**Background**

Clock, gift and museum shops ask for a singing bird automaton box: a small ornamental box that is wound by hand. Its lid opens, a bird appears, moves and sings, then it vanishes and the lid shuts. Shop staff demonstrate it many times a day, and owners carry it in a bag. The maker is a small clock workshop that sells from its catalogue.

**Goals**

- One push of a finger starts a performance, which ends without help.
- Each performance lasts 10 to 20 s, and one winding gives three.
- The bird is at least 25 mm long, turns through at least 140° while it sings, and moves beak, wings and tail in time with the notes.
- The song slides in pitch like a real bird's, within 3 to 9 kHz.
- The top looks like fine gold openwork.
- The box runs 10,000 songs before an overhaul.

**Constraints**

- 300 boxes a year.
- Shut, it measures no more than 120 × 80 × 55 mm, everything included, and weighs no more than 650 g.
- No battery. It is wound with a common 3 mm square clock key, so that a lost one is easily replaced.
- It is used indoors on a table, and the lid stays shut in any position in a bag.
- A visitor may press the open lid shut in mid-song, or push it back, with 5 N at its edge. Neither may do damage.
- Making cost is at most €900, for a shop price near €2,800.
- The workshop can't pay for moulds or multi-stage press tools, and has one bench hand for fine handwork.

---

**What the box has to survive**

Three cases set the sizes. The spring is weakest at the end of the third song, and must still put the bird away. A hand may work the lid at the wrong moment: 5 N at the front edge, 35 mm from the hinge, is 176 N mm. And 10,000 songs wear the fastest arbor most.

**A bird that lies down**

The bird is 28.7 mm long and stands 11.2 mm above its socket. Sinking it straight down needs 18.3 mm to bring its crown under the grille. That would take the post's foot from z 31.2 to z 12.9, through the upper plate (z 21 to 22.6). Even with the 8.4 mm of height that the limit leaves, the foot would end at z 21.3, still in the plate. So the post stands in a cradle that tips back 90° about an axle at z 35.5. The bird then lies on its side under the grille, and a sprung flap gives way beneath it. The movement keeps the space below: two 1.6 mm brass plates, 15 mm apart on three pillars.

**One barrel turn, one song**

All cams sit on the spring barrel, which turns once per song. Gearing them for two songs a turn would save winding. But the cam lobe that stows the bird needs an estimated 0.118 N m, which would double at the barrel to 0.24, above the full spring's 0.2. At one turn per song, an 8 × 0.3 × 900 mm bought mainspring still gives 0.2 − 3 × 0.026 = 0.122 N m after three songs. For the lobe alone that margin is thin. But the pump runs on, and takes 104 × 2.2 cm³ × 950 Pa / 2π = 0.035 N m, so stowing needs 0.153: more than the 0.148 left after two songs. The mainspring must be wider than 8 × 0.153 / 0.122 = 10 mm, by a margin still to be worked out for friction and for the pump's peaks, which are π/2 times its mean; this makes the box taller, within the limit, and heavier, and the fly needs larger vanes, as bending them only quickens the song. Two songs a turn would still ask too much: 2 × 0.153 = 0.31 N m, against 0.2 × 10 / 8 = 0.25 from a full 10 mm spring.

The train is 104/10, 50/10 and 40/2: 1,040 fly turns and 52 pump cycles per song, or 4,160 rpm in a 15 s song. The full spring loads the first pinion with 200 / 15.6 = 12.8 N. Even if 16 N of tooth forces fell on the second arbor's 1.15 mm upper pivot, 0.9 mm from its shoulder, the stress would be 16 × 0.9 / 0.149 = 97 MPa. With a 10 mm mainspring it would be 97 × 10 / 8 = 121 MPa, still low for steel.

**A worm that its wheel can turn**

The speed is held by an air fly on a worm. A single start of the same pitch has a lead angle of only 13° at the crest and would stall near a friction of 0.23. Two starts give 25° there and 31° at the pitch line. Over 10,000 songs the worm makes 10.4 million turns, so it is tool steel, hardened and polished, with its thrust on a hard plate. Six bent vanes, reaching out to a radius of 12.7 mm, brake the air, and the fly dips through a window in the base plate.

**Lid and bird share one spring**

Pushing the slide draws a latch pin off the lift lever. The lift spring pulls with 1.7 + 0.42 × 5, just under 4 N with the bird up. On a 3.2 mm crank arm that gives about 12 N mm at the cradle's stop. A second pin on this crank works a sprung rocker, which opens and shuts the lid through a fork.

The rocker shuts the lid with an estimated 5.4 N mm. A lid of 15.5 g with its centre 17.8 mm from the hinge weighs 2.7 N mm, so it stays shut upside down. The lid's boss is hollowed below to keep this weight down. A hand that shuts the lid folds the bird against the lift spring. A hand that pushes it back meets a stop at 85°, where the stop pin's lever about the hinge is 2.7 mm: 176 / 2.7 = 65 N on the two ends of a 0.8 mm steel pin, about 360 MPa in bending. That is near the limit of an unhardened pin, and the softest would bend, so it is a hardened one. At 550 HV it bears at least 1,200 MPa, and 1,200 / 360 = 3.3 times the load.

**Turning and gestures**

A crank and link would have to work 70° either side of square, where only 34% of its lever is left. A rack on a ten-tooth pinion keeps a constant 1.5 mm. The cam lever pushes it 5.08 mm during the song, and 5.08 / 1.5 = 3.39 rad, or 194°. The rack's spring, at least 0.45 N, lines the bird up for stowing.

The lever that opens the air valve also lifts a pin inside the hollow post. That pin moves beak, wings and tail, so gestures and notes can't drift apart.

**Breath and pitch**

Fixed pipes can't slide between notes, so one whistle has a piston with a 9.7 mm stroke, driven both ways by its cam lever. The pitch is estimated at 3.9 to 8 kHz.

One maple board, 39 × 20.5 mm, swings about 8° between two cheeks and pumps on both strokes. Each stroke moves ½ × 39² × 0.14 × 20.5 = 2.2 cm³, so 52 cycles in 15 s give 15 cm³/s before leaks. The whistle's 0.39 mm² windway passes at most 16 cm³/s at 950 Pa, and sounds for only 39% of the turn. A one-sided pump would halve the supply and deliver it in gulps. A sprung reservoir evens out the rest. Air passes through a drilled brass chest, so there are no hoses, and no cables either.

**Openwork without wirework**

Each quarter of the top has 64 scrolls. Bent from wire, that is 256 a box and 76,800 a year, impossible for one bench hand within €900. They are laser-cut from 0.5 mm brass instead, with 0.42 mm "wires", and soldered on a backing sheet. The walls are 0.8 mm sheet. Cast at 1.6 mm they would add 92 g and take the estimated 560 g to 652.

**How the pieces are made**

At 300 a year, flat pieces are laser-cut: brass for plates, tempered spring steel for most levers, whose noses rub on cams. Most round pieces are turned from free-cutting brass or steel. Investment casting, from printed wax patterns, is kept for sculpted pieces such as the top frame, bezel, slide and bird. The seats of frame and bezel have 0.2 to 0.35 mm of play for casting scatter. The case is soldered first and gilt whole. Mainspring, screws, nuts, parallel pins and the bird's glass eyes are bought.

**Building and opening it**

Barrel, train, governor and bellows go on the base plate. The upper plate, levers, cradle and grille follow. The case drops over the movement and takes four screws, then the bottom is fitted. The lid is set in its fork and screwed to the grille from above. The bird goes on last, in shellac that warmth releases. For service, with the bird down, two hinge screws and four case screws free the case. Worm bracket, cock and base plate are reamed together and must stay a set.

**Verdicts**

- Size: met, 105 × 71.5 × 46.6 mm over slide and lid, of 120 × 80 × 55. The wider mainspring takes over 2 mm of the 8.4 mm left in height.
- Mass: met by estimate, 560 g of 650 before the wider mainspring; to be weighed.
- Bird length and turn: met, 28.7 mm for at least 25, and 194° for at least 140°.
- Gestures in time with the notes: met for beak and tail, which the shared lever's pin and its return spring drive both ways; the wings' fall is to be tested.
- Key: met, a 3 mm square behind a 7 mm hole. No battery: met.
- Unaided ending: missed from the second song on with this mainspring, and not shown for the first, which at the pump's peak needs 0.173 N m of 0.174 before friction. Start by one push: to be tested. At a friction of 0.2 the lift has nothing to spare at the top, so it needs a stronger spring, and the mainspring must allow for that.
- Three songs of 10 to 20 s: missed with this mainspring, as the last stowing has 0.122 N m for 0.153. About 12 to 18 s is expected, to be tested with the wider one.
- Pitch: to be tested.
- Openwork look: to be judged on the first gilt top.
- Lid shut in any position: to be tested; upside down it lifts at a jolt of 1 g on top of its own weight, so jolts in a bag must be worked out. 5 N on the lid: to be tested; the hardened stop pin bears 3.3 times the load by estimate. The grille's strength under the hinge must still be worked out, and so must the path of a bird folded while it faces forward, whose tail may meet the grille.
- 10,000 songs: to be tested. The lift spring's hooks have an estimated fatigue margin of only 1.2, as it has to fit under the grille flap. This stays open: they need a gentler bend or more room.
- Cost, and 300 a year with one bench hand: not costed; parts and bench hours must be priced against €900. Laser-cut filigree, a bought mainspring and pins, and the absence of moulds and multi-stage press tools serve both.

The wings fall back by their weight alone. If one hangs out as the bird lies down, the grille's edge has to fold it. If it can't, the wing arms need a return spring, which isn't in the model yet.

The model that follows still has the narrow mainspring, and the lower box and smaller fly vanes that go with it. The mainspring holds up its release, because the box could stop with its bird still out.

design.py (build123d, millimetres) builds the pieces and their assembly, and ends with product, the parts list, where each made piece names the folder of its shop programs. Its other words: bodies: what moves as one, the first standing still; joins: how the copies of a body hold; joints: a tree, each at 0 in the pose drawn; flexible: thin and springy; stops: copies that meet at the end of a range; loops: pins that close a linkage; couples: gears, screws, belts and cables; followers: pushed along until they touch; springs: their two ends; order: each copy with the way it comes from, and how far; show: about six seconds of the product at work; along: threaded on before the wire is fixed; beside: lies by the product; slings: cloth or cord fast to two bodies; bends: pressed aside as the other moves; in_place: wound, tied or threaded where it sits; yearly: how many are made in a year; spec: the ratings, loads, sizes and flows of such a product; drives: what moves each axis; tolerances: datums, sizes and fits that matter, by piece. Part 1 of 4:

FILE: design.py
import functools
import math

from build123d import *


# Case
CASE_W, CASE_D, CASE_H, WALL = 102, 65, 40.4, 0.8
TOP_W, TOP_D, TOP_T = 105, 68, 1.2
LIP_W, LIP_H, LEDGE_W, LEDGE_H = 1.3, 1.5, 1.2, 1.3
LIP_PLAY, CAST_PLAY, BEZEL_STEP, BEZEL_RELIEF = 0.35, 0.2, 0.7, 0.3  # room for the scatter of the castings
BACKING_T, FILIGREE_T, WIRE = 0.5, 0.5, 0.42
BACKING_Z = CASE_H + LEDGE_H
FILIGREE_Z = BACKING_Z + BACKING_T
ORNAMENT_Z = FILIGREE_Z + FILIGREE_T
BOTTOM_Z, BOTTOM_T, KEYHOLE, GUARD_D, GUARD_T = 1.6, 0.6, 7, 9, 1
BAND_H, BAND_T, BAND_RAIL, BAND_ZS = 4.6, 0.6, 0.7, (5.4, 34.7)
LONG_FLOWERS, END_FLOWERS, CHASE_W, CHASE_DEEP = 26, 17, 0.16, 0.3
CASE_SCREW_YS = (-21.5, 27.3)
BEZEL_A, BEZEL_B, BEZEL_W, BEZEL_Z, BEZEL_H, HINGE_GAP = 22.5, 18, 2, 40.7, 3.1, 14.8
ROSETTE_AT, ROSETTE_R, ROSETTE_RISE, PETALS = (36, 17.3), 7.7, 0.8, 12
STAR_AT, STAR_R, STAR_TURN = (27, 10.7), 3.9, 128
RING_WIRE, BEAD_D, BEZEL_BEADS, RAIL_BEADS, RAIL_NICK = 0.7, 0.8, 175, 6, 0.14
PALMETTE_X, PALMETTE_STEP, PALMETTE_RIBS = 24, 20, (3.3, 4.3, 5.1, 5.5, 5.1, 4.3, 3.3)
EYELET_AT, EYELET_D = (47, -28.3), 2.4
SLIDE_X, SLIDE_Z, SLIDE_L, SLIDE_H, SLIDE_TRAVEL, SLOT_L, SLOT_H, BEADS = 25.3, 25.9, 19, 5, 5, 20.4, 1.8, 11
TANG_W, TANG_T, TANG_L, SLIDE_SPARE = 7, 1.2, 6, 0.5

# One quarter of the top. Rows of an outline: (x, y) ends a line, (x, y, x, y) is the middle and the end of an arc.
LACE_OUTER = [(0, -30.2), (24.5, -30.2), (30, -28.4, 37.5, -27.8), (44.5, -25, 47.2, -18), (47.3, -12, 48.4, -6.8), (48.4, 0)]
LACE_INNER = [(0, -27.7), (23.8, -27.7), (29.6, -25.9, 37.2, -25.3), (42.7, -23.2, 44.7, -18), (44.8, -11.6, 45.9, -6.4), (45.9, 0)]
LACE_LOOPS = 54
CARTOUCHE = [(37, -27.4), (44.2, -24.7, 46.8, -17.6), (48.6, -23.6, 50.4, -27.4), (50.9, -30.2, 51.8, -33.3), (48.9, -32.4, 46.4, -31.6), (42.2, -29.2, 37, -27.4)]
CARTOUCHE_CROWN = [(0.7, 1), (1.7, 0.96), (2.4, 0.76), (2.7, 0.45)]  # height and scale about the eyelet
SCROLL_LEAF = [(7, -26.1), (4.9, -26.8, 3.7, -24.6), (5, -22, 8.3, -21), (11.3, -19.9, 14.2, -18), (13.3, -19.3), (15.6, -19.7), (13.4, -20.5), (14.4, -21.7), (11.4, -21.6, 8.4, -22.1), (5.9, -22.8, 4.8, -24.6), (5.3, -25.8, 6.3, -25.6)]
SCROLL_BEAD = (6.8, -25.3, 0.9)
# Leaves of the frame: x, y, half width, height above the plate.
LEAVES = [
    [(25.6, -33, 0.7, 1.3), (26.3, -31.1, 0.85, 1.5), (29.5, -29.6, 0.9, 1.5), (34, -29, 0.9, 1.5), (39, -29.7, 0.9, 1.5), (41.8, -31.1, 1, 1.5), (42.8, -32.9, 0.85, 1.5)],
    [(29.5, -30.5, 0.5, 0.6), (34, -30.2, 0.6, 0.9), (38.2, -31, 0.75, 1.1), (39.8, -32.9, 0.75, 1.25)],
    [(41, -29.2, 0.6, 0.9), (43.4, -30.1, 0.7, 1.2), (45.2, -31.5, 0.75, 1.3), (45.9, -33, 0.7, 1.4)],
    [(51.5, -7.2, 0.7, 1.3), (49.7, -8, 0.85, 1.5), (48.4, -11, 0.9, 1.5), (48, -15, 0.9, 1.5), (48.6, -20, 0.9, 1.5), (49.8, -23.2, 1, 1.5), (51.4, -24.5, 0.85, 1.5)],
    [(49.3, -11, 0.5, 0.6), (49.2, -15.5, 0.6, 0.9), (50, -19.8, 0.75, 1.1), (51.5, -21.5, 0.75, 1.25)],
    [(48.2, -22.6, 0.6, 0.9), (49, -25, 0.7, 1.2), (50.1, -26.8, 0.75, 1.3), (51.6, -27.6, 0.7, 1.4)],
]
# Stems of the filigree: three points and a width.
STEMS = [
    (6.6, -27.7, 4.5, -24, 7.5, -20.9, 0.8), (7.2, -21, 11, -20.2, 15, -19.1, 1.2), (5, -24.4, 11, -25.4, 18, -27.8, 0.5), (13.5, -20.2, 14.2, -21.3, 14.2, -22.2, WIRE),
    (14, -22, 22, -22.2, 30, -25.9, 0.5), (15, -14.3, 19, -17.6, 22, -22.1, 0.5), (14.5, -19.3, 17.6, -20.2, 20.6, -22, WIRE), (19.6, -15.9, 24, -15, 28.8, -16, 0.5),
    (21.6, -19.3, 26.2, -20.2, 30.2, -25.7, 0.5), (20, -18.4, 23.5, -17, 28.5, -18, WIRE), (22.6, -6, 23.3, -10, 23.2, -15, 0.5), (22.2, -6.1, 27.3, -3.3, 31.2, 0.3, 0.5),
    (28.8, -2.1, 34, -2.9, 38.6, -5.6, 0.5), (37.4, 0.3, 39, -6, 43.4, -13, 0.5), (29.2, -2.4, 30.2, -7.5, 31.7, -11.3, WIRE), (33.6, -2.8, 34.2, -6, 33.6, -10.2, WIRE),
    (22.9, -6, 26, -6.7, 30, -6.6, WIRE), (38, -0.3, 42.3, -3.9, 45.3, -8.8, 0.5), (38.4, -2.6, 41.2, -6, 42.2, -11.4, WIRE), (23, -0.1, 27, -0.5, 30.2, -0.9, WIRE),
    (23, -0.3, 26, -1.5, 28.4, -2.5, WIRE), (23, -0.5, 24.8, -2.3, 26, -4.1, WIRE), (0, -22.9, 2.5, -22.7, 4.9, -22.8, WIRE),
]
# Scrolls of the filigree: centre, radius, angle at which the wire starts, hand.
SCROLLS = [
    (0.9, -19.5, 0.8, 210, -1), (1, -21.8, 0.8, 150, 1), (1.9, -25.8, 2.1, 0, -1), (3.4, -20.4, 2, 150, -1), (6.3, -19.1, 1, 350, 1), (7.2, -26.1, 1.2, 100, -1), (7.4, -22.8, 1.5, 300, 1),
    (8.7, -18.8, 1.3, 260, 1), (9.8, -26.5, 1.1, 300, -1), (11.1, -23, 2.2, 240, 1), (11.3, -18.1, 1.5, 170, -1), (11.8, -26.7, 0.8, 300, -1), (15, -16.5, 1.9, 70, 1), (15.3, -24.2, 2.1, 120, -1),
    (15.3, -20.6, 1, 290, -1), (16.6, -14.2, 0.8, 0, 1), (17.7, -18.7, 1.5, 350, 1), (18, -22.8, 0.8, 70, 1), (19.8, -25.6, 2.2, 330, -1), (19.5, -20, 0.9, 10, 1), (19.3, -13.3, 2.1, 120, 1),
    (19.9, -17.2, 1.1, 90, 1), (21.3, -23.2, 0.8, 90, -1), (21.6, -10.3, 1.5, 30, -1), (21.9, -16.3, 0.9, 70, 1), (22.4, -20.4, 0.9, 210, -1), (22.4, -12.5, 0.8, 220, -1), (22.8, -18.2, 0.9, 130, -1),
    (23.7, -16, 0.8, 60, 1), (23.5, -24.9, 2.1, 20, 1), (23.9, -7.3, 0.8, 330, 1), (24.2, -3.8, 1.1, 160, 1), (24.4, -10, 0.9, 40, -1), (24.8, -21.1, 1.4, 80, -1), (24.9, -18.2, 1.1, 120, -1),
    (25.2, -13.2, 1.5, 80, -1), (25.3, -5.8, 0.8, 130, -1), (26.3, -2.7, 0.8, 190, 1), (26.9, -7.9, 0.9, 110, -1), (27, -25.4, 1, 30, 1), (27, -22.5, 1.2, 270, -1), (27.3, -19.2, 1.2, 70, -1),
    (27.7, -4.9, 1.5, 130, -1), (28, -14.7, 0.8, 120, 1), (28.7, -12.9, 0.9, 310, 1), (29.7, -9.7, 1, 0, 1), (31.2, -24.4, 1, 70, -1), (31.2, -1.2, 0.8, 0, -1), (31.6, -4.6, 2.1, 10, 1),
    (32.1, -8.5, 1.5, 0, 1), (33.1, -1.3, 1.1, 230, 1), (35.2, -4.6, 0.9, 10, 1), (35.7, -1.9, 1.7, 260, 1), (36.3, -6.7, 2.2, 200, -1), (39, -9.1, 1.1, 10, 1), (40.4, -6.7, 0.8, 50, -1),
    (41, -1.1, 0.9, 200, 1), (41.8, -5, 0.8, 60, -1), (42.8, -6.7, 1, 180, 1), (43.6, -14, 0.8, 220, -1), (43.6, -11.4, 1, 80, -1), (43.9, -8.8, 1.2, 200, 1), (44, -2.2, 2.1, 300, 1),
    (44.7, -5.1, 1, 230, -1),
]

# Lid, hinge and grille
HINGE_Y, HINGE_Z, LID_OPEN = 18.4, 42.6, 63
LID_STOP, BOSS_HOLLOWS = 85, [(3.9, 3.2, 0.15), (6.2, 5.4, 0.35), (15.2, 12.5, 1)]  # hollows: how far inside the rim each way, and how deep
LID_A, LID_B, LID_T, LID_Y, LID_RAYS = 22.8, 17.4, 0.4, 0.6, 56
LID_RISE = BEZEL_Z + BEZEL_H - HINGE_Z
TONGUE_W, TONGUE_SLOT, TONGUE_ROOT = 3, 0.8, 0.6
TONGUE_PIN, TONGUE_PIN_D, TONGUE_PIN_L = Vector(0, -3.75).rotate(Axis.Z, 39), 0.8, 5
TONGUE = [(-3.6, LID_RISE), (-0.1, -3.7), (2.3, -3.9), (3.3, -3.3, 2.9, -2.1), (1, -0.8), (1, 0.2), (0.5, LID_RISE)]
LEAF_W, LEAF_X, LEAF_T, LEAF_SCREW_Y = 5.6, 4.4, 0.6, 14.9
GRILLE_Z, GRILLE_T = 39.4, 1
GRILLE_PILLARS = [(-12, -22.4), (19, 21), (-21, 13)]
BIRD_HOLE = [(-14.2, 4), (-13.7, 6.8, -11.5, 9.1), (-8.3, 10.3, -5, 8.4), (-1.5, 5, 3, 3.9), (10, 3.2, 16.2, 3.5), (16.9, 1.3, 16.2, -0.8), (10.8, -2.3, 6, -4.5), (-0.8, -6.2, -7.2, -4.7), (-9.8, -0.9, -11, 3), (-14.2, 4)]
POST_HOLE = [(-3.6, -5), (-3.6, -15.2), (4.2, -15.2), (4.2, -4.5)]
# Pierced and chased curls: centre, radius, angle of the curl's head, hand.
GRILLE_CURLS = [
    (-18.3, 4.7, 0.6, 150, 1), (-17.9, 1.1, 2.2, 280, 1), (-17.6, 6.5, 0.6, 270, -1), (-17.3, -3.8, 2.2, 10, -1), (-16.6, 8, 0.5, 110, -1), (-15.4, -7.8, 1.6, 10, -1), (-14.9, 2.8, 0.6, 260, 1),
    (-13.1, -0.2, 2.2, 170, 1), (-11.8, -10.2, 2.2, 80, 1), (-11.8, -5.1, 2.2, 90, -1), (-10.5, 12.8, 0.5, 230, 1), (-9.8, -13, 0.6, 100, 1), (-8.8, 13.2, 0.6, 210, 1), (-7.4, -7.7, 2.2, 30, 1),
    (-6.5, -12.6, 2.2, 290, -1), (-4.5, 11.8, 0.6, 60, -1), (-1.2, 10.4, 2.2, 110, -1), (1.5, 7.4, 1.2, 140, 1), (3.5, 10.6, 1.9, 50, 1), (3.8, 6.6, 0.6, 340, 1), (6.7, -12.9, 1.8, 260, 1),
    (6.7, -8.6, 1.8, 240, -1), (6.8, -5.6, 0.6, 280, -1), (7.1, 7.6, 2.2, 150, 1), (7.4, 11.5, 0.7, 150, -1), (8.7, 13.2, 0.6, 230, -1), (10.3, -5.6, 2.2, 30, 1), (10.9, -10.7, 2.2, 220, -1),
    (11, 6.5, 1.2, 310, -1), (11.2, 10.6, 2.2, 200, 1), (13.5, -3.3, 1.2, 180, 1), (14.8, -7.6, 2.2, 310, -1), (15, 7.4, 2.2, 60, -1), (17.4, -3.4, 2.2, 60, -1), (17.9, 4.5, 1.3, 160, -1),
    (18.8, 0.5, 1.3, 40, 1),
]
FLAP_CURLS = [
    (-10.5, 6.1, 2.1, 250, 1), (-9, 2.8, 0.6, 320, 1), (-7.4, 8, 0.7, 50, -1), (-6.8, -0.1, 2.1, 330, -1), (-6.3, -3.3, 0.6, 230, -1), (-6, 4.6, 2.1, 100, 1), (-3, -2.9, 2.1, 0, 1),
    (-2.2, 1.8, 2.1, 20, -1), (0.3, -1, 0.7, 110, 1), (0.9, -3.8, 1.3, 100, 1), (2, 1.5, 1.4, 350, 1), (4.5, -1.9, 2.1, 310, -1), (5.5, 1.6, 0.6, 10, -1), (8.8, 0.2, 2.1, 230, -1),
    (12.8, 0.9, 1.4, 330, -1), (15.3, 1.8, 0.6, 210, 1),
]
GRILLE_STALKS = [[(-16.5, 3.5), (-14.6, 7.6, -12, 10), (-8.3, 11.2, -4.4, 9.1), (-1.1, 5.8, 3.1, 4.8), (10, 4.1, 16, 4.4)], [(-16.9, 4.4), (-15.1, 8.1, -12.3, 10.6), (-8.3, 11.8, -4, 9.6), (-0.8, 6.3, 3.2, 5.4), (9, 4.7, 14, 4.8)]]

# Frame of the movement
PLATE_T, BASE_Z, UPPER_Z = 1.6, 4.4, 21
PIN_GRIP, SOLDER_GAP, NUT_FLATS, NUT_H = 0.01, 0.05, 3.2, 1.3
BASE_TOP, UPPER_TOP = BASE_Z + PLATE_T, UPPER_Z + PLATE_T
BASE_W, BASE_D, CORNER_R = CASE_W - 2 * WALL - 0.2, CASE_D - 2 * WALL - 0.2, 1
UPPER_PLATE = [(-16.9, -29.5), (40, -29.5), (40, -18), (37.2, -17), (37.2, 9), (24, 30.5), (-15, 30.5), (-23.5, 16), (-23.5, 9), (-16.9, 2)]
PILLARS = [(-14, -26.5), (37, -26.5), (10, 27)]
POST_T, POST_W, POST_TENON = 2, 5, 3
STANDARD_XS, STANDARD_TENONS, STANDARD_T = (-12.5, -3.3), (17.5, 26), 1.5
STAND_Y, STAND_T, STAND_R, STAND_W, STAND_XS, STAND_SCREWS = -21, 1, 0.8, 10.4, (-9, 6), [(-5.5, -25.8), (3, -25.8)]
STAND_FOOT, STAND_SHOULDER, STAND_ARM, UPRIGHT_PIN_Y = 7.3, 9.9, (12.1, 15), 3.3

# Motor and train. 104/10 x 50/10 x 40/2: 52 pump cycles and 1040 turns of the fly to one song of 15 seconds.
MODULE, SHIFT, BACKLASH = 0.3, 0.4, 0.03
BARREL_TEETH, SECOND_TEETH, PINION_TEETH, WORM_TEETH, POST_TEETH, POST_SHIFT = 104, 50, 10, 40, 10, 0.4
WORM_D, WORM_ROOT, WORM_PITCH, WORM_STARTS, WORM_GROOVE, WORM_FLANK = 1.5, 0.64, 1.1, 2, 0.45, 17
WORM_OFF, WORM_Z, WORM_X, WORM_TURNS, WORM_LEAD = 7.58, 16.5, 28, 4, WORM_PITCH * WORM_STARTS
WORM_WHEEL_D, WORM_WHEEL_T, WORM_PRESSURE, WORM_BACKLASH, WORM_PHASE, WORM_BEARING = 14.4, 1, 14.5, 0.05, -94.6, 0.65
WORM_HELIX = math.degrees(math.acos(math.pi * MODULE / WORM_PITCH))
BARREL_AT, BARREL_Z, PUMP_WAY = Vector(9, 3), 8.9, -45
SECOND_AT = BARREL_AT + Vector(MODULE * (BARREL_TEETH + PINION_TEETH) / 2, 0)
PUMP_AT = SECOND_AT + Vector(MODULE * (SECOND_TEETH + PINION_TEETH) / 2, 0).rotate(Axis.Z, PUMP_WAY)
WORM_Y = PUMP_AT.Y - WORM_OFF
PINION_D = MODULE * (PINION_TEETH + 2 + 2 * SHIFT)
DRUM_BORE, DRUM_DEEP, COVER_D, COVER_T, CAM_T, CAM_HUB, SLEEVE_FLATS = 28, 9.4, 28.6, 1, 1.2, 9, (2, 2.35)
CAM_PIN_R, CAM_PIN_WAY, CAM_NOTCH, COVER_FLAT = 14.5, 50, 1.04, 13.95
SPRING_W, SPRING_T, SPRING_Z, SPRING_HALF_TURNS, SPRING_EYE = 8, 0.3, 10.1, 33, 2.3
SQUARE, ARBOR_Z, RATCHET_Z, RATCHET_R, RATCHET_ROOT, RATCHET_TEETH = 3, 0.4, 3.35, 6, 5, 20
CLICK_AT, CLICK_TAIL = BARREL_AT + Vector(-5.9, -8), 5.5
FLY_R, FLY_W, FLY_T, FLY_X, FLY_HUB_X, FLY_BORE = 12.7, 6.4, 0.2, 41.3, 38, 2.9
VANES, VANE_ROOT, VANE_BEND, SPOKE_W = 6, 6.5, 0.2, 2
BRACKET_X, BRACKET_L, BRACKET_W, BRACKET_H, BRACKET_LUG, BRACKET_OFF = 29, 8.8, 4, 8.8, 1.8, 1.1
BRACKET_SCREW, BRACKET_PINS, COCK_SCREW_Z, COCK_PINS, STEADY_DEEP = 4.4, (1.3, 7.5), 5.4, (3.2, 7.6), 2
CRANK_R, CRANK_Z, CRANK_T, LIFT_CRANK_T = 2.5, 27, 1.6, 1.2
ROD_Z = CRANK_Z + CRANK_T + 0.05

PILLAR_TAP, GRILLE_TAP, COCK_TAP, BRACKET_TAP, PIVOT_DEEP, HOOK_DEEP, BOARD_PIN_DEEP, WORM_START = 4.6, 2.8, 3.2, 3.1, 12.9, 2.8, 4.2, -0.2

# Turned pieces as steps of (diameter, length)
PILLAR = [(3.53, BASE_TOP - BOTTOM_Z - BOTTOM_T), (5, UPPER_Z - BASE_TOP), (3, 1.4)]
GRILLE_PILLAR = [(2.02, PLATE_T), (3, GRILLE_Z - UPPER_TOP)]
BARREL = [(30, 9.1), (MODULE * (BARREL_TEETH + 2 - 2 * SHIFT), 1.5), (8, 1.4), (6.45, 2.1), (5.5, 2.25)]
BARREL_COVER = [(CAM_HUB + 0.04, 2 * CAM_T), (COVER_D + 0.06, COVER_T)]
BARREL_ARBOR = [(4, 3.95), (4.45, 1.65), (5.45, 3.95), (8, 8.3), (2.95, 3)]
HOOK_NECK, HOOK_HEAD, RIVET_HEAD = (1.4, 0.35), (2.2, 0.25), (1.6, 0.25)
ARBOR_HOOK, BARREL_HOOK = [(1.02, 2.5), HOOK_NECK, HOOK_HEAD], [RIVET_HEAD, (0.97, 1), HOOK_NECK, HOOK_HEAD]
SECOND_ARBOR = [(1.15, PLATE_T), (2, 11.8), (PINION_D, 2), (2.02, 1.1), (1.15, 1.6)]
PUMP_ARBOR = [(1.15, PLATE_T), (1.7, 10), (2.02, WORM_WHEEL_T), (2.4, 2.5), (PINION_D, 1.4), (1.95, 6.1), (1.52, CRANK_T)]
VALVE_ARBOR = [(1.15, PLATE_T), (1.7, 2), (2.02, 0.8), (2.8, 12.1), (1.95, 3.4), (1.52, 0.8)]
WORM = [(WORM_BEARING - 0.03, 1.1), (WORM_D, 6.7), (WORM_BEARING - 0.03, 5)]
FLY_HUB = [(4, FLY_X - FLY_HUB_X), (1.95, 0.6)]
PIVOT_D, HUB_SEAT, BUSH_BORE = 2.4, 3.2, 1.65
HUB = [(4, 1.9), (HUB_SEAT + 0.03, 1.4)]
BUSH, SHORT_BUSH = [(PIVOT_D - 0.05, 3.4)], [(PIVOT_D - 0.05, 0.9)]
LEVER_FINGER = [(1.5, 0.8), (2.6, 0.6), (1.5, 9.6)]
LIFT_FINGER, FINGER_NECK = [(1.5, 1.2), (2.4, 3.7), (1.5, 6.2)], (7.2, 0.7, 0.4)
COLLAR = [(3, 1.45)]
AXLE, AXLE_FLAT, AXLE_PIN_X = [(1.5, LIFT_CRANK_T), (1.95, 10.2), (1.52, 3.4)], 0.5, -3.3
TRUNNION = [(1.52, 3.4), (1.95, 1.5)]
ROCKER_SHAFT, FORK_FLAT = [(2.95, 16.5), (4, 1.4), (2.4, 0.6)], 0.8
ROCKER_HUB, ARM_FLAT, ROCKER_PIN_AT = [(4.2, 1), (5, 4.6)], 1.85, 3.3
FLAP_ARBOR = [(1.52, 1.45), (1.95, 10.85), (3, 3.7), (1.52, 1)]
RACK = [(1.52, 1.45), (1.95, 20.05), (3.2, 1.5)]
POST = [(MODULE * (POST_TEETH + 2 + 2 * POST_SHIFT), 2), (2.45, 5.2), (2.02, 4.2)]
POST_BORE, POST_COLLAR = 1.3, [(3.4, 1.2)]
SOCKET, SOCKET_BORE, STEM_BORE = [(3.4, 4.7), (2.8, 2.2)], (2.1, 4.8), 1.25
BIRD_PIN, PIN_COLLAR = [(1.22, 15.3)], [(1.9, 0.8)]
AIR_VALVE, VALVE_STEM = [(2.2, 1.2)], [(0.915, 13.2)]
SMALL_COLLAR = [(3.2, 1.2)]
PISTON = [(4.45, 5.5)]
FIPPLE = [(4.46, 2.5)]
BOARD_PIN = [(0.92, 6.6), (2.2, 0.5)]
KEY_PIPE = [(5.5, 22)]
# Pins on which a spring's loop hangs, and their neck: its distance from the end, its width and depth
SPRING_PIN, ANCHOR = [(1.02, 2.6)], [(1.02, 6.1)]
LID_ANCHOR_PIN, FLAP_ANCHOR_PIN, CRADLE_ANCHOR_PIN, LIFT_ANCHOR_PIN = ([(1.22, STANDARD_T), (1.5, length)] for length in (5.9, 8.4, 15.7, 3.6))
NECK_AT, NECK_W, NECK_DEEP = NECK = (0.7, 0.5, 0.25)
LIFT_NECK = (0.8, FINGER_NECK[1], NECK_DEEP)
HOOK_UP = SPRING_PIN[0][1] - NECK_AT

# Levers. Nodes are (x, y, radius), placed as in the box; a follower's nose is (angle at the barrel, cam radius, nose radius).
LEVER_T, LOW, HIGH = 0.8, 0.6, HUB[0][1]
WHISTLE_PIVOT, WHISTLE_NOSE, WHISTLE_PIN, WHISTLE_SWING = Vector(14, -15.8), (-93.5, 14.85, 0.35), Vector(-17.2, -16), 8.9
VALVE_PIVOT, VALVE_NOSE, VALVE_SWING, VALVE_ARM_Z = Vector(-8, -8), (190, 15.4, 0.3), 3, BASE_Z + sum(length for _, length in VALVE_ARBOR[:-1])
SWIVEL_PIVOT, SWIVEL_NOSE = Vector(12, 20), (133, 6.4, 0.6)
# The lift lever is sprung up. Its angles: held by the latch, and on the top of the end cam's lobe. The bird lies flat from 7.3 degrees.
LIFT_PIVOT, LIFT_NOSE, LIFT_T, LIFT_LATCHED, LIFT_SWING, LIFT_KNEE = Vector(36, -21), (-88, 8.2, 0.5), 1.2, 7.9, 9.3, Vector(24.2, -13.3)
START_PIVOT, START_PIN, LATCH_ARM, LATCH_WAY = Vector(21.3, -19.6), Vector(SLIDE_X, -27.8), 8, 94
LATCH_PIN = START_PIVOT + Vector(LATCH_ARM, 0).rotate(Axis.Z, LATCH_WAY)
STOP_PIVOT, STOP_NOSE, STOP_SWING, BRAKE_X, STOP_TAIL = Vector(32, -11.5), (39, 13.2, 0.3), 15, 39.5, (12.6, 0.8)
LIFT_W = 3.6
FLAP_X, FLAP_Z, PADDLE_Z, FLAP_LEG_Z = -6.4, 28.2, 27.2, 24.7
# Return springs: the pin on the lever, the way to the anchor, the fitted length.
SHORT_SPRING, LONG_SPRING, SPRING_D, SPRING_WIRE = 10, 14, 2, 0.2
PULLS = {
    "whistle": (Vector(14, -21.5), 186, SHORT_SPRING),
    "valve": (Vector(-3.2, -11.6), 268, SHORT_SPRING),
    "swivel": (Vector(19.8, 12), 40, SHORT_SPRING),
    "stop": (Vector(36, -13.7), 90, LONG_SPRING),
    "start": (Vector(23.6, -24.3), 178, LONG_SPRING),
}
# Coil springs: outside, wire, fitted length, free length, active coils.
COILS = {"short": (SPRING_D, SPRING_WIRE, SHORT_SPRING, 6.2, 16), "long": (SPRING_D, 0.25, LONG_SPRING, 8.2, 20), "flap": (1.6, 0.14, 7, 4.2, 14), "cradle": (2, 0.2, 18, 8, 25),
         "lift": (4.8, 0.55, 23, 18, 28), "lid": (2.4, 0.35, 23.5, 14, 30), "pin": (1.9, 0.15, 2.3, 3.1, 4), "valve": (1.9, 0.15, 3.1, 4.2, 5)}
LIFT_TENSION = 1.7  # newtons wound into the lift spring, whose half loops reach round their pins beyond these lengths
# The song: barrel angle at which a note starts, its length, and its pitch at start and end (-1 the highest, 1 the lowest).
SONG = [(6, 14, 0, 0.9), (26, 4, 0.5, 0.3), (36, 4, 0.5, 0.3), (46, 4, 0.5, 0.3), (56, 16, 0.3, -1), (80, 4, -1, -0.8), (90, 4, -1, -0.8), (100, 4, -1, -0.8), (112, 22, -0.7, 1), (142, 5, 1, 0.6),
        (153, 5, 0.8, 0.4), (164, 5, 0.6, 0.2), (175, 5, 0.4, 0), (188, 4, -0.4, -0.6), (198, 4, -0.4, -0.6), (208, 4, -0.4, -0.6), (218, 14, -0.6, 0.6), (326, 6, -0.8, -0.5), (338, 6, -0.8, -0.5), (350, 5, -0.4, 0)]
VALVE_FLANK = 2.2
# Barrel angle and the lever's angle.
SWIVEL_ROWS = [(8, 0), (48, -8.1), (62, -8.1), (96, -1.5), (110, -1.5), (140, -6.5), (153, -6.5), (180, -0.5), (190, -0.5), (210, -4), (216, -4), (244, 2.2), (320, 2.2), (352, 0)]
# The end cam's lobe presses the lift lever down until it is latched, and leaves it; 8 degrees later the stop lever falls into the notch.
# It is steep while the closing lid helps it, and shallow once it stretches the lift spring alone.
END_ROWS, END_BASE, END_FLOOR, STOP_AT = [(232, -1.4), (272, 7), (298, LIFT_SWING), (300, LIFT_SWING)], 7.7, 5.5, 308

# Bird lift
POST_Y, AXLE_Z, BIRD_TURNED, SWIVEL = -12.5, 35.5, 30, 195
CRADLE_W, CRADLE_BAR, CRADLE_MIDDLE, CRADLE_LUG = 10, (7, 8), (1, -1.2), (2, 3.8, 3)
RACK_Y, RACK_Z, RACK_LINE, RACK_GAPS = 2.32, -3.3, 0.7, range(-3, 7)
RACK_IN = math.radians(BIRD_TURNED) * MODULE * POST_TEETH / 2
RACK_X = -6.5 - RACK_IN
COILS["rack"] = (2.8, 0.2, RACK_X + RACK[0][1] + RACK[1][1] - CRADLE_W / 2, 17.5, 15)
PIN_Z, PIN_LIFT = 28.1, 0.9
CRANK_X, LIFT_CRANK, LID_CRANK, CRANK_TAIL = -16.4, Vector(4.5, 0).rotate(Axis.Z, -45), Vector(8.8, 0).rotate(Axis.Z, -115), Vector(-1.8, 2.1)
ROCKER_X, ROCKER_AT, FORK_REACH, FORK_PLAY, LID_ANCHOR, LID_PULL = -18.2, Vector(17.4, 26), 14.9, 0.25, Vector(27.3, 32.5), 183.5
FLAP_AT, FLAP_ARM_X, FLAP_TAIL = Vector(27, 37), 2, 6.7
LIFT_AT, LIFT_PULL, CRADLE_PULL = Vector(-13, POST_Y + LIFT_CRANK.X - 1.5), 85, 94
SWIVEL_FINGER = Vector(RACK_X + sum(length for _, length in RACK) + 0.75, POST_Y + RACK_Y)

# Bird: u forward and h upward from the top of its socket. Sections: a point of the back, a point of the belly, the half width, the depth of the flutes between the feathers.
BIRD_Z = 46.5
BODY = [(-9.5, 4.1, -9.5, 1.3, 1.7, 0), (-6, 4.2, -6, -0.5, 2.4, 0), (-2.2, 4.6, -1.8, -1.7, 3.1, 0.02), (0.8, 5.2, 2.8, -2.1, 3.4, 0.05), (2.8, 6.2, 6.7, -0.6, 3.4, 0.08), (4.2, 7.5, 8.9, 3.2, 3, 0.09),
        (5.3, 8.8, 9.7, 6.2, 2.5, 0.07), (6.3, 10.1, 10.4, 8.3, 2.3, 0), (7.3, 10.9, 10.1, 9.9, 1.6, 0), (8.3, 11.2, 9.2, 10.9, 0.55, 0)]
# Wing and tail: u, the two edges, the thickness, the depth of the flutes between the feathers.
WING = [(5.3, 3, 3.9, 0.5, 0), (4.7, 1.7, 4.9, 1.1, 0), (2.8, 0.6, 5.4, 1.4, 0.04), (-0.6, 0.4, 4.9, 1.4, 0.16), (-4.3, 1, 4.3, 1.3, 0.2), (-7.4, 2, 3.8, 1.1, 0.16), (-8.8, 2.7, 3.5, 0.6, 0.1)]
TAIL = [(0.8, -1.7, 1.7, 2.6, 0), (-1.5, -1.7, 1.7, 2.1, 0.04), (-3.7, -1.95, 1.95, 1.55, 0.14), (-5.3, -1.85, 1.85, 1.2, 0.18), (-6, -1, 1, 0.7, 0.1)]
TAIL_ROOT, TAIL_SLOPE, WING_OFF, EYE_AT = (-9.8, 1.4), 14, 2.7, (8.4, 9.3, 2.15)
BEAK_AT, BEAK_DROOP, BEAK = (10.1, 8.85), 20, [(0.6, 0), (0.6, 1.5), (1.05, 1.5), (1.05, 1.7), (0.15, 4.7)]
WORKS_T, WORKS_ROOM, JAW_AT, TAIL_AT, WING_AT, CROSS_PIN_H = 0.6, 0.35, (8.5, 7.3), (-4.2, 2.9), (3.2, 4.15), 1.3
PIVOT_SEAT, GLUE_LINE, WING_HOLLOW, STEM_SEAT, WING_TENON = 1.1, 0.02, 2.1, 0.9, (-2.05, -0.25, 0.75)
TAIL_KNOB, JAW_KNOB, YOKE_PLAY, YOKE_W, YOKE_ROOM, YOKE_SWING = (-6.7, 1.95, 0.4), (6.5, 5.7, 0.45), 0.2, 0.5, 0.2, 22
TAIL_YOKE, JAW_YOKE = (-6.85, -6.55), (5.9, 6.65)  # u at the centre of the bend and at the mouth
SPRING_SEAT, SPRING_POCKET = 1.6, 2.2
LIFTER = [TAIL_KNOB, (-5.8, 1.6, 0.3), (-5.2, 0.7, 0.4), (-1, 0.55, 0.45), (WING_AT[0], CROSS_PIN_H, 0.95), (5.4, 1.7, 0.45), (6.05, 4.6, 0.4)]

# Air
BELLOWS_X, BELLOWS_Y, BELLOWS_Z, BELLOWS_L, BELLOWS_H, SPLAY, HINGE_ROOM = -32, 13.3, 6.5, 39, 20.5, 5, 0.6
CHEEK_T, PUMP_BOARD_T, RESERVOIR_T, SKIN_T, HINGE_T, SKIN_LAP, BOARD_PIN_AT = 4, 3, 1.5, 0.25, 0.1, 0.9, 36.5
# Free skin between the laps: at the hinge, at the front of a pump, which opens to 6.8, and at the front of the reservoir, which opens to 5.
HINGE_FREE, PUMP_FREE, RESERVOIR_FREE, POCKET_R = 0.8, 7.6, 5.6, 1.6
POCKET, POCKET_DEEP, OUTLET_AT, INLET_AT = (10.5, 4.4, 11, 6), 2.4, (12.5, 4.4), (25, 14)
CHEEK_OFF = PUMP_BOARD_T / 2 + HINGE_ROOM
PORT_XS = [BELLOWS_X + side * (CHEEK_OFF + CHEEK_T / 2) for side in (-1, 1)]
CHEST_X, CHEST_L, CHEST_D, CHEST_H, AIR_Z, TRUNK_Y, SEAT_X = -43, 29.7, 10, 6.5, 9.2, 18, -21
CHEST_Y, CHEST_SCREWS = BELLOWS_Y + HINGE_T, [(-38.5, 21.2), (-18, 21.2)]
HINGE_GROOVES, HINGE_GROOVE_DEEP = [(BELLOWS_X - CHEEK_OFF, 2 * CHEEK_OFF), (BELLOWS_X - CHEEK_OFF - CHEEK_T - 3.2, 3.2)], 0.6
RELIEF_AT, RELIEF_D, FLAP_T, STEADY_AT = (35.5, 10.5), 2.5, 0.05, 33
WHISTLE_X, WHISTLE_D, WHISTLE_BORE, WHISTLE_L, WHISTLE_IN, MOUTH, WINDWAY, PISTON_Y = -17, 5.3, 4.5, 24.5, 2, (5.7, 1.8, 32), 0.25, 0.6
ROD_T, ROD_SLIT, WINDWAY_END = 1, 2, 5.4
# The reservoir's leaf spring: width, thickness, straight part from the screw, bend, its radius, arm, and how much further it is bent when free.
BLADE_W, BLADE_T, BLADE_ROOT, BLADE_BEND, BLADE_R, BLADE_ARM, BLADE_FREE = 6.2, 0.15, 6, 8, 1, 8, 14
KEY_AT, KEY_BOW_T, KEY_SLIT, KEY_BORE, KEY_SQUARE = (-22, 52), 1, 5, (3.1, 9), (SQUARE + 0.1, 6)


# Outlines
def polar(r, angle):
    return Vector(r, 0).rotate(Axis.Z, angle)


def heading(v):
    return math.degrees(math.atan2(v.Y, v.X))


def total(steps):
    return sum(length for _, length in steps)


def edges_of(rows):
    ends = [row[-2:] for row in rows]
    return [Edge.make_three_point_arc(at, row[:2], row[2:]) if len(row) == 4 else Edge.make_line(at, row) for at, row in zip(ends, rows[1:])]


def patch(rows):
    """The face inside an outline, which a line closes if it is open."""
    rows = [tuple(row)[:2] if isinstance(row, Vector) else row for row in rows]
    face = Face(Wire(edges_of(rows if math.dist(rows[0], rows[-1][-2:]) < 1e-6 else [*rows, rows[0]])))
    return face if face.normal_at().Z > 0 else -face


def xy(*points):
    return tuple(v for p in points for v in (p.X, p.Y))


def disc(x, y, r):
    return Face(Wire.make_circle(r, Plane((x, y, 0))))


def oval(a, b, y=0):
    return Face(Wire(Edge.make_ellipse(a, b, Plane((0, y, 0)))))


def box2(x0, y0, x1, y1):
    return patch([(x0, y0), (x1, y0), (x1, y1), (x0, y1)])


def web(*nodes):
    """Faces that join round nodes (x, y, radius) by their tangents."""
    faces = []
    for (ax, ay, ar), (bx, by, br) in zip(nodes, nodes[1:]):
        a, b = Vector(ax, ay), Vector(bx, by)
        way, side = heading(b - a), math.degrees(math.acos((ar - br) / (b - a).length))
        faces.append(patch([xy(a + polar(ar, way + side)), xy(a - polar(ar, way), a + polar(ar, way - side)), xy(b + polar(br, way - side)), xy(b + polar(br, way), b + polar(br, way + side))]))
    return faces


def stroke(edges, width):
    """A wire or a chased line of that width along a smooth row of lines and arcs."""
    beside = lambda e, t, side: e.position_at(t) + e.tangent_at(t).rotate(Axis.Z, 90) * (side * width / 2)
    row = lambda e, side, t: xy(beside(e, t, side)) if e.geom_type == GeomType.LINE else xy(beside(e, 0.5, side), beside(e, t, side))
    first, last = edges[0], edges[-1]
    return patch([xy(beside(first, 0, 1)), *(row(e, 1, 1) for e in edges), xy(last @ 1 + last % 1 * (width / 2), beside(last, 1, -1)),
                  *(row(e, -1, 0) for e in edges[::-1]), xy(first @ 0 - first % 0 * (width / 2), beside(first, 0, 1))])


def bow(centre, r, start, sweep):
    return Edge.make_three_point_arc(*(centre + polar(r, start + sweep * k) for k in (0, 0.5, 1)))


def scroll(x, y, r, start, hand):
    """A coil of filigree wire that ends in a bead."""
    centre, arcs = Vector(x, y), [bow(Vector(x, y), r, start, 250 * hand)]
    angle, step = start + 250 * hand, 0.42
    while r - step > 0.33:
        centre, r = centre + polar(step, angle), r - step
        arcs.append(bow(centre, r, angle, 180 * hand))
        angle += 180 * hand
    return [stroke(arcs, WIRE), disc(*xy(arcs[-1] @ 1), 0.31)]


def comma(x, y, r, start, hand):
    """The opening of a pierced curl."""
    centre, head, tip = Vector(x, y), 0.27 * r + 0.2, 0.22
    at = lambda radius, angle: centre + polar(radius, start + angle * hand)
    return patch([xy(at(r, 0)), xy(at(r, 50), at(r, 100)), xy(at(r - tip, 100) + polar(tip, start + 190 * hand), at(r - 2 * tip, 100)),
                  xy(at(r - 0.75 * head - 1.25 * tip, 50), at(r - 2 * head, 0)), xy(at(r - head, 0) - polar(head, start + 90 * hand), at(r, 0))])


def curl_holes(curls):
    return [comma(x, y, r, start + turn, hand) for x, y, r, start, hand in curls if r > 1.1 for turn in ((0, 180) if r > 1.9 else (0,))] + [disc(x, y, r) for x, y, r, _, _ in curls if r <= 1.1]


def curl_lines(curls):
    """The chased lines of the curls."""
    lines = []
    for x, y, r, start, hand in curls:
        centre = Vector(x, y)
        lines.append(bow(centre, r + 0.33, start - 60 * hand, 230 * hand))
        if 1.1 < r <= 1.9:
            lines += [bow(centre, radius, start + 130 * hand, 160 * hand) for radius in (r - 0.15, r - 0.7)]
    return lines


def teeth(count, shift, module=MODULE, backlash=BACKLASH, tip=None, helix=0, angle=20):
    """An involute wheel with a tooth on +x."""
    stretch = 1 / math.cos(math.radians(helix))
    pressure, pitch = math.atan(math.tan(math.radians(angle)) * stretch), module * count * stretch / 2
    base, root, tip = pitch * math.cos(pressure), pitch - module * (1.25 - shift), tip or pitch + module * (1 + shift)
    involute = lambda a: math.tan(a) - a
    thick = module * stretch * (math.pi / 2 + 2 * shift * math.tan(math.radians(angle))) - backlash
    half = lambda r: math.degrees(thick / 2 / pitch + involute(pressure) - involute(math.acos(min(1, base / r))))
    foot, step = max(root, base), 360 / count
    middle, rows = (foot + tip) / 2, [xy(polar(root, -half(root)))]
    for k in range(count):
        at = lambda r, side: polar(r, k * step + side * half(r))
        rows += [xy(at(foot, -1))] * (foot > root + 0.01) + [xy(at(middle, -1), at(tip, -1)), xy(at(tip, 1)), xy(at(middle, 1), at(foot if foot > root + 0.01 else root, 1))]
        rows += [xy(at(root, 1))] * (foot > root + 0.01) + [xy(polar(root, (k + 1) * step - half(root)))]
    return patch(rows)


def nose_at(nose):
    angle, cam_r, nose_r = nose
    return BARREL_AT + polar(cam_r + nose_r, angle)


def swung(point, pivot, angle):
    return pivot + (point - pivot).rotate(Axis.Z, angle)


def cam_rows(rows, pivot, nose):
    """The edge that gives a follower these angles as the barrel turns clockwise."""
    def point(turn, swing):
        spot = swung(nose_at(nose), pivot, swing) - BARREL_AT
        return polar(spot.length - nose[2], heading(spot) + turn)

    return [xy(point(*rows[0])), *(xy(point((a + b) / 2, (s + t) / 2), point(b, t)) for (a, s), (b, t) in zip(rows, rows[1:]))]


def cam(rows, pivot, nose):
    return patch(cam_rows([*rows, (rows[0][0] + 360, rows[0][1])], pivot, nose))


def shaft_profile(steps, edge=0.1):
    """(radius, z) of a turned piece, with a lead-in at each end and shoulder."""
    points, z, radii = [], 0, [0, *(d / 2 for d, _ in steps), 0]
    for before, (d, length), after in zip(radii, steps, radii[2:]):
        r = d / 2
        points += [(r - edge, z), (r, z + edge)] if r - before > edge + 0.13 else [(r, z)]
        z += length
        points += [(r, z - edge), (r - edge, z)] if r - after > edge + 0.13 else [(r, z)]
    return points


def lathe_section(points):
    return Plane.XZ * patch([(0, points[0][1]), *dict.fromkeys(points), (0, points[-1][1])])


def rod(at, way, d, length):
    return Solid.make_cylinder(d / 2, length, Plane(at, z_dir=way))


def drilled(at, way, d, depth):
    """A blind hole with the drill's point."""
    return Plane(at, z_dir=way) * Solid.revolve(Plane.XZ * patch([(0, 0), (d / 2, 0), (d / 2, depth), (0, depth + 0.3 * d)]), 360, Axis.Z)


def arch(centre, half, high, flutes=0, count=6):
    """Half an ellipse that stands on its chord."""
    points = [centre + half * math.cos(k * math.pi / count) + Vector(0, 0, high) * (math.sin(k * math.pi / count) * (1 - flutes * (k % 2 == 0))) for k in range(count + 1)]
    rise = Vector(0, 0, high * math.pi / count)
    return Wire([Edge.make_spline(points, [rise, -rise], parameters=list(range(count + 1)), scale=False), Edge.make_line(points[-1], points[0])])


def smooth(rows, steps=3):
    """More rows between the given ones, on curves through them."""
    lines = [Edge.make_spline([(k, value) for k, value in enumerate(column)], parameters=list(range(len(rows)))).geom_adaptor() for column in zip(*rows)]
    return [[line.Value(k / steps).Y() for line in lines] for k in range(steps * (len(rows) - 1) + 1)]


def lens(rows):
    """A feather-shaped solid on z = 0, through rows of (x, y0, y1, height, flutes)."""
    return Solid.make_loft([arch(Vector(x, (y0 + y1) / 2, -0.1), Vector(0, (y1 - y0) / 2), high + 0.1, flutes, 12) for x, y0, y1, high, flutes in smooth(rows)]).split(Plane.XY)


# Case
def quarters(shape):
    half = [shape, shape.mirror(Plane.YZ)]
    return [*half, *(s.mirror(Plane.XZ) for s in half)]


def top_window(grow):
    """The field inside the frame of the top."""
    with BuildSketch() as field:
        add([f if f.normal_at().Z > 0 else -f for f in quarters(patch([(0, 0), *LACE_OUTER]))])
        if grow:
            offset(amount=grow, kind=Kind.ARC if grow > 0 else Kind.INTERSECTION)
    return field.sketch


def wall(length, holes=()):
    """Its outer face lies on z = 0."""
    with BuildPart() as part:
        with BuildSketch(Plane.XZ):
            add(patch([(-length / 2, 0), (length / 2, 0), (length / 2 - WALL, WALL), (WALL - length / 2, WALL)]))
        extrude(amount=-CASE_H)
        if holes:
            with BuildSketch():
                add(holes)
            extrude(amount=WALL, mode=Mode.SUBTRACT)
    return part.part


def slide_slot():
    with BuildSketch() as slot:
        with Locations((1 - SLIDE_X, SLIDE_Z)):
            RectangleRounded(SLOT_L, SLOT_H, 0.5)
    return slot.faces()


def screw_holes(side):
    return [disc(-side * y, BAND_ZS[1], 0.9) for y in CASE_SCREW_YS]


def make_front_wall():
    return wall(CASE_W, slide_slot())


def make_back_wall():
    return wall(CASE_W)


def make_right_wall():
    return wall(CASE_D, screw_holes(1))


def make_left_wall():
    return wall(CASE_D, screw_holes(-1))


def leaf(rows):
    """A rounded scroll leaf that ends in a knob."""
    rows, foot = smooth(rows), TOP_T - 0.3
    ways = [(Vector(b[:2]) - Vector(a[:2])).normalized() for a, b in zip([rows[0], *rows], [*rows[1:], rows[-1]])]
    spots = [(Vector(x, y, foot), way, half, high + 0.3) for (x, y, half, high), way in zip(rows, ways)]
    cap = lambda at, way, half, high, sign: [(at + way * (sign * half * out), way, half * size, high * size) for out, size in ((0.4, 0.92), (0.7, 0.71), (0.9, 0.42))]
    spots = [*cap(*spots[0], -1)[::-1], *spots, *cap(*spots[-1], 1)]
    return Solid.make_loft([arch(at, way.rotate(Axis.Z, 90) * half, high) for at, way, half, high in spots])

def make_top_frame():
    with BuildPart() as corner:
        Box(TOP_W / 2, TOP_D / 2, TOP_T, align=(Align.MIN, Align.MAX, Align.MIN))
        fillet(corner.edges().filter_by(lambda e: e.center().X > TOP_W / 2 - 0.01 or e.center().Y < 0.01 - TOP_D / 2).filter_by(lambda e: e.center().Z > 0.5 and min(e.center().X, -e.center().Y) > 1), 0.25)
        for plane, middle, length in ((Plane.YZ, -31.55, 25.7), (Plane.XZ, 49.9, 7.3)):
            with BuildSketch(plane):
                add(patch([(middle - 1.7, 0.9), (middle, TOP_T + 1.3, middle + 1.7, 0.9)]))
            extrude(amount=length)
        add(Solid.make_loft([Pos(*EYELET_AT, z) * patch([[(v - EYELET_AT[k % 2]) * size for k, v in enumerate(row)] for row in CARTOUCHE]).outer_wire() for z, size in CARTOUCHE_CROWN]))
        for rows in LEAVES:
            add(leaf(rows))
        with Locations((*EYELET_AT, CARTOUCHE_CROWN[-1][0])):
            CounterSinkHole(EYELET_D / 2 - 0.2, EYELET_D / 2 + 0.15, depth=1.5)
        extrude(Pos(0, 0, LEDGE_H) * top_window(CAST_PLAY), 3, dir=(0, 0, 1), mode=Mode.SUBTRACT)
    with BuildPart() as part:
        add(quarters(corner.part))
        extrude(Pos(0, 0, 0.5) * top_window(-0.2), LEDGE_H - 0.5, dir=(0, 0, 1))
        extrude(top_window(-LEDGE_W), LEDGE_H, dir=(0, 0, 1), mode=Mode.SUBTRACT)
        with BuildSketch():  # the lip that enters the walls
            inset = 2 * (WALL + LIP_PLAY)
            RectangleRounded(CASE_W - inset, CASE_D - inset, 1)
            Rectangle(CASE_W - inset - 2 * LIP_W, CASE_D - inset - 2 * LIP_W, mode=Mode.SUBTRACT)
        extrude(amount=-LIP_H)
    return part.part


def hinge_notch():
    return box2(-HINGE_GAP / 2, 10, HINGE_GAP / 2, HINGE_Y + 1.7)


def make_backing():
    with BuildPart() as part:
        with BuildSketch():
            add(top_window(-0.08))
            add([oval(BEZEL_A - BEZEL_STEP + CAST_PLAY, BEZEL_B - BEZEL_STEP + CAST_PLAY), hinge_notch()], mode=Mode.SUBTRACT)
        extrude(amount=BACKING_T)
    return part.part


def star_outline(x=0, y=0, turn=0, size=STAR_R):
    return patch([Vector(x, y) + polar(r, turn + 36 * k) for k, r in enumerate([size, 0.46 * size] * 5)])


def lace():
    """The two rows of openings in the border of the filigree."""
    outer, inner = edges_of(LACE_OUTER), edges_of(LACE_INNER)
    lengths = [(a.length + b.length) / 2 for a, b in zip(outer, inner)]

    def at(loops, across):
        run, k = loops / LACE_LOOPS * sum(lengths), 0
        while run > lengths[k] and k < len(lengths) - 1:
            run, k = run - lengths[k], k + 1
        t = min(run / lengths[k], 1)
        return outer[k] @ t * (1 - across) + inner[k] @ t * across

    rows = [(k + 0.5, 0.18, 0.52) for k in range(LACE_LOOPS)] + [(k, 0.86, 0.52) for k in range(1, LACE_LOOPS)]
    return [patch([at(k - 0.32, foot), at(k + 0.32, foot), at(k + 0.1, tip), at(k - 0.1, tip)]) for k, foot, tip in rows]


@functools.cache
def filigree():
    """The front right quarter: lace border, stems and scrolls, with seats for the star and the rosette."""
    with BuildSketch() as wires:
        add(patch([(0, 0), *LACE_OUTER]))
        add(patch([(0, 0), *LACE_INNER]), mode=Mode.SUBTRACT)
        add([oval(BEZEL_A + 0.9, BEZEL_B + 0.9), star_outline(STAR_AT[0], -STAR_AT[1], STAR_TURN, STAR_R - 0.3), disc(ROSETTE_AT[0], -ROSETTE_AT[1], ROSETTE_R)])
        add(disc(ROSETTE_AT[0], -ROSETTE_AT[1], ROSETTE_R - 0.6), mode=Mode.SUBTRACT)
        add([stroke(edges_of([s[:2], s[2:6]]), s[6]) for s in STEMS])
        add([stroke(edges_of(rows), WIRE) for rows in ([(0.1, -BEZEL_B), LACE_INNER[0]], [(BEZEL_A, -0.1), LACE_INNER[-1]])])
        add([face for row in SCROLLS for face in scroll(*row)])
        add([oval(BEZEL_A + CAST_PLAY, BEZEL_B + CAST_PLAY), *lace()], mode=Mode.SUBTRACT)
        add(top_window(-0.08), mode=Mode.INTERSECT)
        add(box2(0, -TOP_D, TOP_W, 0), mode=Mode.INTERSECT)
    face = wires.faces().sort_by(SortBy.AREA)[-1]
    return Face(face.outer_wire(), [w for w in face.inner_wires() if 4 * Face(w).area / w.length > 0.75 * FILIGREE_T])


def make_front_filigree():
    with BuildPart() as part:
        extrude(filigree(), FILIGREE_T, dir=(0, 0, 1))
    return part.part


def make_rear_filigree():
    with BuildPart() as part:
        extrude((filigree() - hinge_notch().mirror(Plane.XZ)).faces().sort_by(SortBy.AREA)[-1], FILIGREE_T, dir=(0, 0, 1))
    return part.part


def rosette_holes():
    petal = patch([(2, 0), (4.2, -0.68, 6.5, 0), (4.2, 0.68, 2, 0)])
    wedge = patch([(5.3, 0), (6.1, -0.75, 7, -1.2), (7.1, 0, 7, 1.2), (6.1, 0.75, 5.3, 0)]).rotate(Axis.Z, 180 / PETALS)
    return [face.rotate(Axis.Z, 360 * k / PETALS) for k in range(PETALS) for face in (petal, wedge)]


DOME_R = (ROSETTE_R ** 2 + ROSETTE_RISE ** 2) / (2 * ROSETTE_RISE)


def dome(radius):
    """The ball on which the rosette is formed, or one that is larger by the sheet."""
    top, centre = DOME_R + radius, Vector(0, ROSETTE_RISE - DOME_R)
    return Solid.revolve(Plane.XZ * patch([xy(centre + polar(top, 90)), xy(centre + polar(top, 82), centre + polar(top, 74)), (top * math.cos(math.radians(74)), -6), (0, -6)]), 360, Axis.Z)


def make_rosette():
    with BuildPart() as part:
        add(dome(FILIGREE_T))
        add(dome(0), mode=Mode.SUBTRACT)
        with BuildSketch(Plane.XY.offset(-1)):
            Circle(ROSETTE_R)
            add(rosette_holes(), mode=Mode.SUBTRACT)
        extrude(amount=5, mode=Mode.INTERSECT)
    return part.part


def make_rosette_flower():
    with BuildPart() as part:
        with BuildSketch():
            Circle(0.9)
            with PolarLocations(1.15, 6):
                Circle(0.52)
        extrude(amount=FILIGREE_T)
    return part.part


def make_star():
    with BuildPart() as part:
        extrude(star_outline(), FILIGREE_T)
    return part.part


RING_R = ROSETTE_R - RING_WIRE / 2
RING_Z = ROSETTE_RISE - DOME_R + math.sqrt((DOME_R + FILIGREE_T + RING_WIRE / 2) ** 2 - RING_R ** 2)


def make_rosette_ring():
    with BuildPart() as part:
        Torus(RING_R, RING_WIRE / 2)
    return part.part


def make_scroll_leaf():
    return flat([patch(SCROLL_LEAF), disc(*SCROLL_BEAD)], [], FILIGREE_T)


def make_palmette():
    """A shell of seven ribs that fan out from the bezel."""
    ribs, ground = [(length, 0.13 * length, PALMETTE_STEP * (k - len(PALMETTE_RIBS) // 2)) for k, length in enumerate(PALMETTE_RIBS)], 0.7
    with BuildPart() as part:
        with BuildSketch():
            add(patch([(0, 0), *(polar(length, way) for length, _, way in ribs)]))
            add([disc(0.7, 0, 1.1), *(web((1.2, 0, 0.3), (length, 0, r + 0.1))[0].rotate(Axis.Z, way) for length, r, way in ribs)])
        extrude(amount=ground)
        for length, r, way in ribs:
            rib = patch([(1.2, 0), (1.2, 0.16), (length, r), (length + 0.6 * r, 0.8 * r, length + r, 0)])
            add(Pos(0, 0, ground) * Rot(0, 0, way) * Solid.revolve(rib, 180, Axis.X))
        extrude(disc(0.7, 0, 0.95), ground + 0.45)
    return part.part


def make_bezel_wire():
    """A row of beads round the bezel's foot, closed by a plain bar behind the hinge."""
    a, b, end = BEZEL_A + CAST_PLAY + BEAD_D / 2, BEZEL_B + CAST_PLAY + BEAD_D / 2, (HINGE_GAP + BEAD_D) / 2 + 0.1
    gap = math.degrees(math.asin(end / a))
    row = Edge.make_ellipse(a, b, start_angle=90 + gap, end_angle=450 - gap)
    bar = box2(-end - 0.3, (row @ 0).Y, end + 0.3, HINGE_Y + 2.4)
    return flat([bar, *(disc(*xy(row @ (k / BEZEL_BEADS)), BEAD_D / 2) for k in range(BEZEL_BEADS + 1))], [hinge_notch()], FILIGREE_T)


def make_bezel():
    """Its shoulder, on z = 0, sits on the backing. Its top falls toward the hinge, so that the lid always shuts on the front"""
    top = BEZEL_Z + BEZEL_H - FILIGREE_Z
    with BuildPart() as part:
        extrude(oval(BEZEL_A, BEZEL_B), top)
        fillet(part.edges().group_by(Axis.Z)[-1], 0.7)
        extrude(oval(BEZEL_A - BEZEL_STEP, BEZEL_B - BEZEL_STEP), BEZEL_Z - FILIGREE_Z)
        extrude(oval(BEZEL_A - BEZEL_W, BEZEL_B - BEZEL_W), BEZEL_H, both=True, mode=Mode.SUBTRACT)
        extrude(hinge_notch(), BEZEL_H, both=True, mode=Mode.SUBTRACT)
        split(bisect_by=Plane((0, BEZEL_W - BEZEL_B, top), z_dir=(0, -BEZEL_RELIEF, 2 * (BEZEL_W - BEZEL_B))))
    return part.part


def band_pattern(length, flowers, screws=()):
    """The openings and the chased lines of a band: a flower at each pitch, between two beaded rails."""
    pitch, edge = length / flowers, BAND_H / 2 - BAND_RAIL
    clear = lambda x, room: all(abs(x - s) > room for s in screws)
    holes = [patch([(x - 1.05, side * edge), (x - 0.4, side * 1.05, x, side * 0.3), (x + 0.4, side * 1.05, x + 1.05, side * edge)])
             for x in (k * pitch - length / 2 for k in range(1, flowers)) if clear(x, 2.6) for side in (1, -1)]
    lines = [Edge.make_line((0.4 - length / 2, y), (length / 2 - 0.4, y)) for y in (edge + 0.36, -edge - 0.36)]
    for centre in (Vector((k + 0.5) * pitch - length / 2, 0) for k in range(flowers) if clear((k + 0.5) * pitch - length / 2, 3.1)):
        lines += [bow(centre + polar(0.68, turn), 0.55, turn - 85, 170) for turn in (0, 90, 180, 270)]
    return holes + [disc(s, 0, 1.65) for s in screws], lines


def band(length, flowers, screws=()):
    holes, lines = band_pattern(length, flowers, screws)
    beads, foot = flowers * RAIL_BEADS, BAND_H / 2 - RAIL_NICK
    along = lambda k, side: side * length * (k / beads - 0.5)
    rail = lambda side: [(along(0, side), side * foot), *((along(k + 0.5, side), side * BAND_H / 2, along(k + 1, side), side * foot) for k in range(beads))]
    with BuildPart() as part:
        with BuildSketch():
            add(patch([*rail(1), *rail(-1)]))
            add(holes, mode=Mode.SUBTRACT)
        extrude(amount=BAND_T)
        add([Solid.extrude(Pos(0, 0, BAND_T) * stroke([line], CHASE_W), (0, 0, -CHASE_DEEP)) for line in lines], mode=Mode.SUBTRACT)
    return part.part


LONG_BAND, END_BAND = (CASE_W + 2 * BAND_T, LONG_FLOWERS), (CASE_D, END_FLOWERS)


def make_long_band():
    return band(*LONG_BAND)


def make_end_band():
    return band(*END_BAND)


def make_screw_band():
    return band(*END_BAND, CASE_SCREW_YS)


def make_bottom():
    with BuildPart() as part:
        with BuildSketch():
            RectangleRounded(BASE_W, BASE_D, CORNER_R)
            add([disc(*xy(BARREL_AT), KEYHOLE / 2), *(disc(x, y, 1.1) for x, y in PILLARS)], mode=Mode.SUBTRACT)
        extrude(amount=BOTTOM_T)
    return part.part


def make_key_guard():
    """Keeps dust out and the ratchet on its square"""
    return flat([disc(0, 0, GUARD_D / 2)], [(0, 0, KEYHOLE)], GUARD_T)


def make_slide():
    """Its back lies on z = 0; the lug runs in the wall's slot, and the tang's fork takes the start lever's pin."""
    with BuildPart() as part:
        Box(SLIDE_L, SLIDE_H, 2.2, align=(Align.CENTER, Align.CENTER, Align.MIN))
        chamfer(part.edges().group_by(Axis.Z)[-1], 0.5)
        with BuildSketch(Plane.XY.offset(2.2)):
            Rectangle(SLIDE_L - 1.6, SLIDE_H - 1.6)
        with BuildSketch(Plane.XY.offset(4.4)):
            Rectangle(SLIDE_L - 3, 1.7)
        loft()
        with Locations((0, 0, 4.3)), GridLocations((SLIDE_L - 3) / BEADS, 1, BEADS, 1):
            Sphere(0.68, rotation=(90, 0, 0))
        with BuildSketch():
            with Locations((SLIDE_TRAVEL / 2 - SLIDE_SPARE - 1, 0)):
                RectangleRounded(SLOT_L - SLIDE_TRAVEL, SLOT_H - 0.2, 0.5)
        extrude(amount=-WALL - 0.1)
        with BuildSketch(Plane.XZ.offset(TANG_T - SLOT_H / 2 + 0.1)):
            add(box2(-TANG_W / 2, -TANG_L, TANG_W / 2, 0))
            add(web((0, -3.6, 0.82), (0, -TANG_L - 1, 0.82)), mode=Mode.SUBTRACT)
        extrude(amount=-TANG_T)
    return part.part
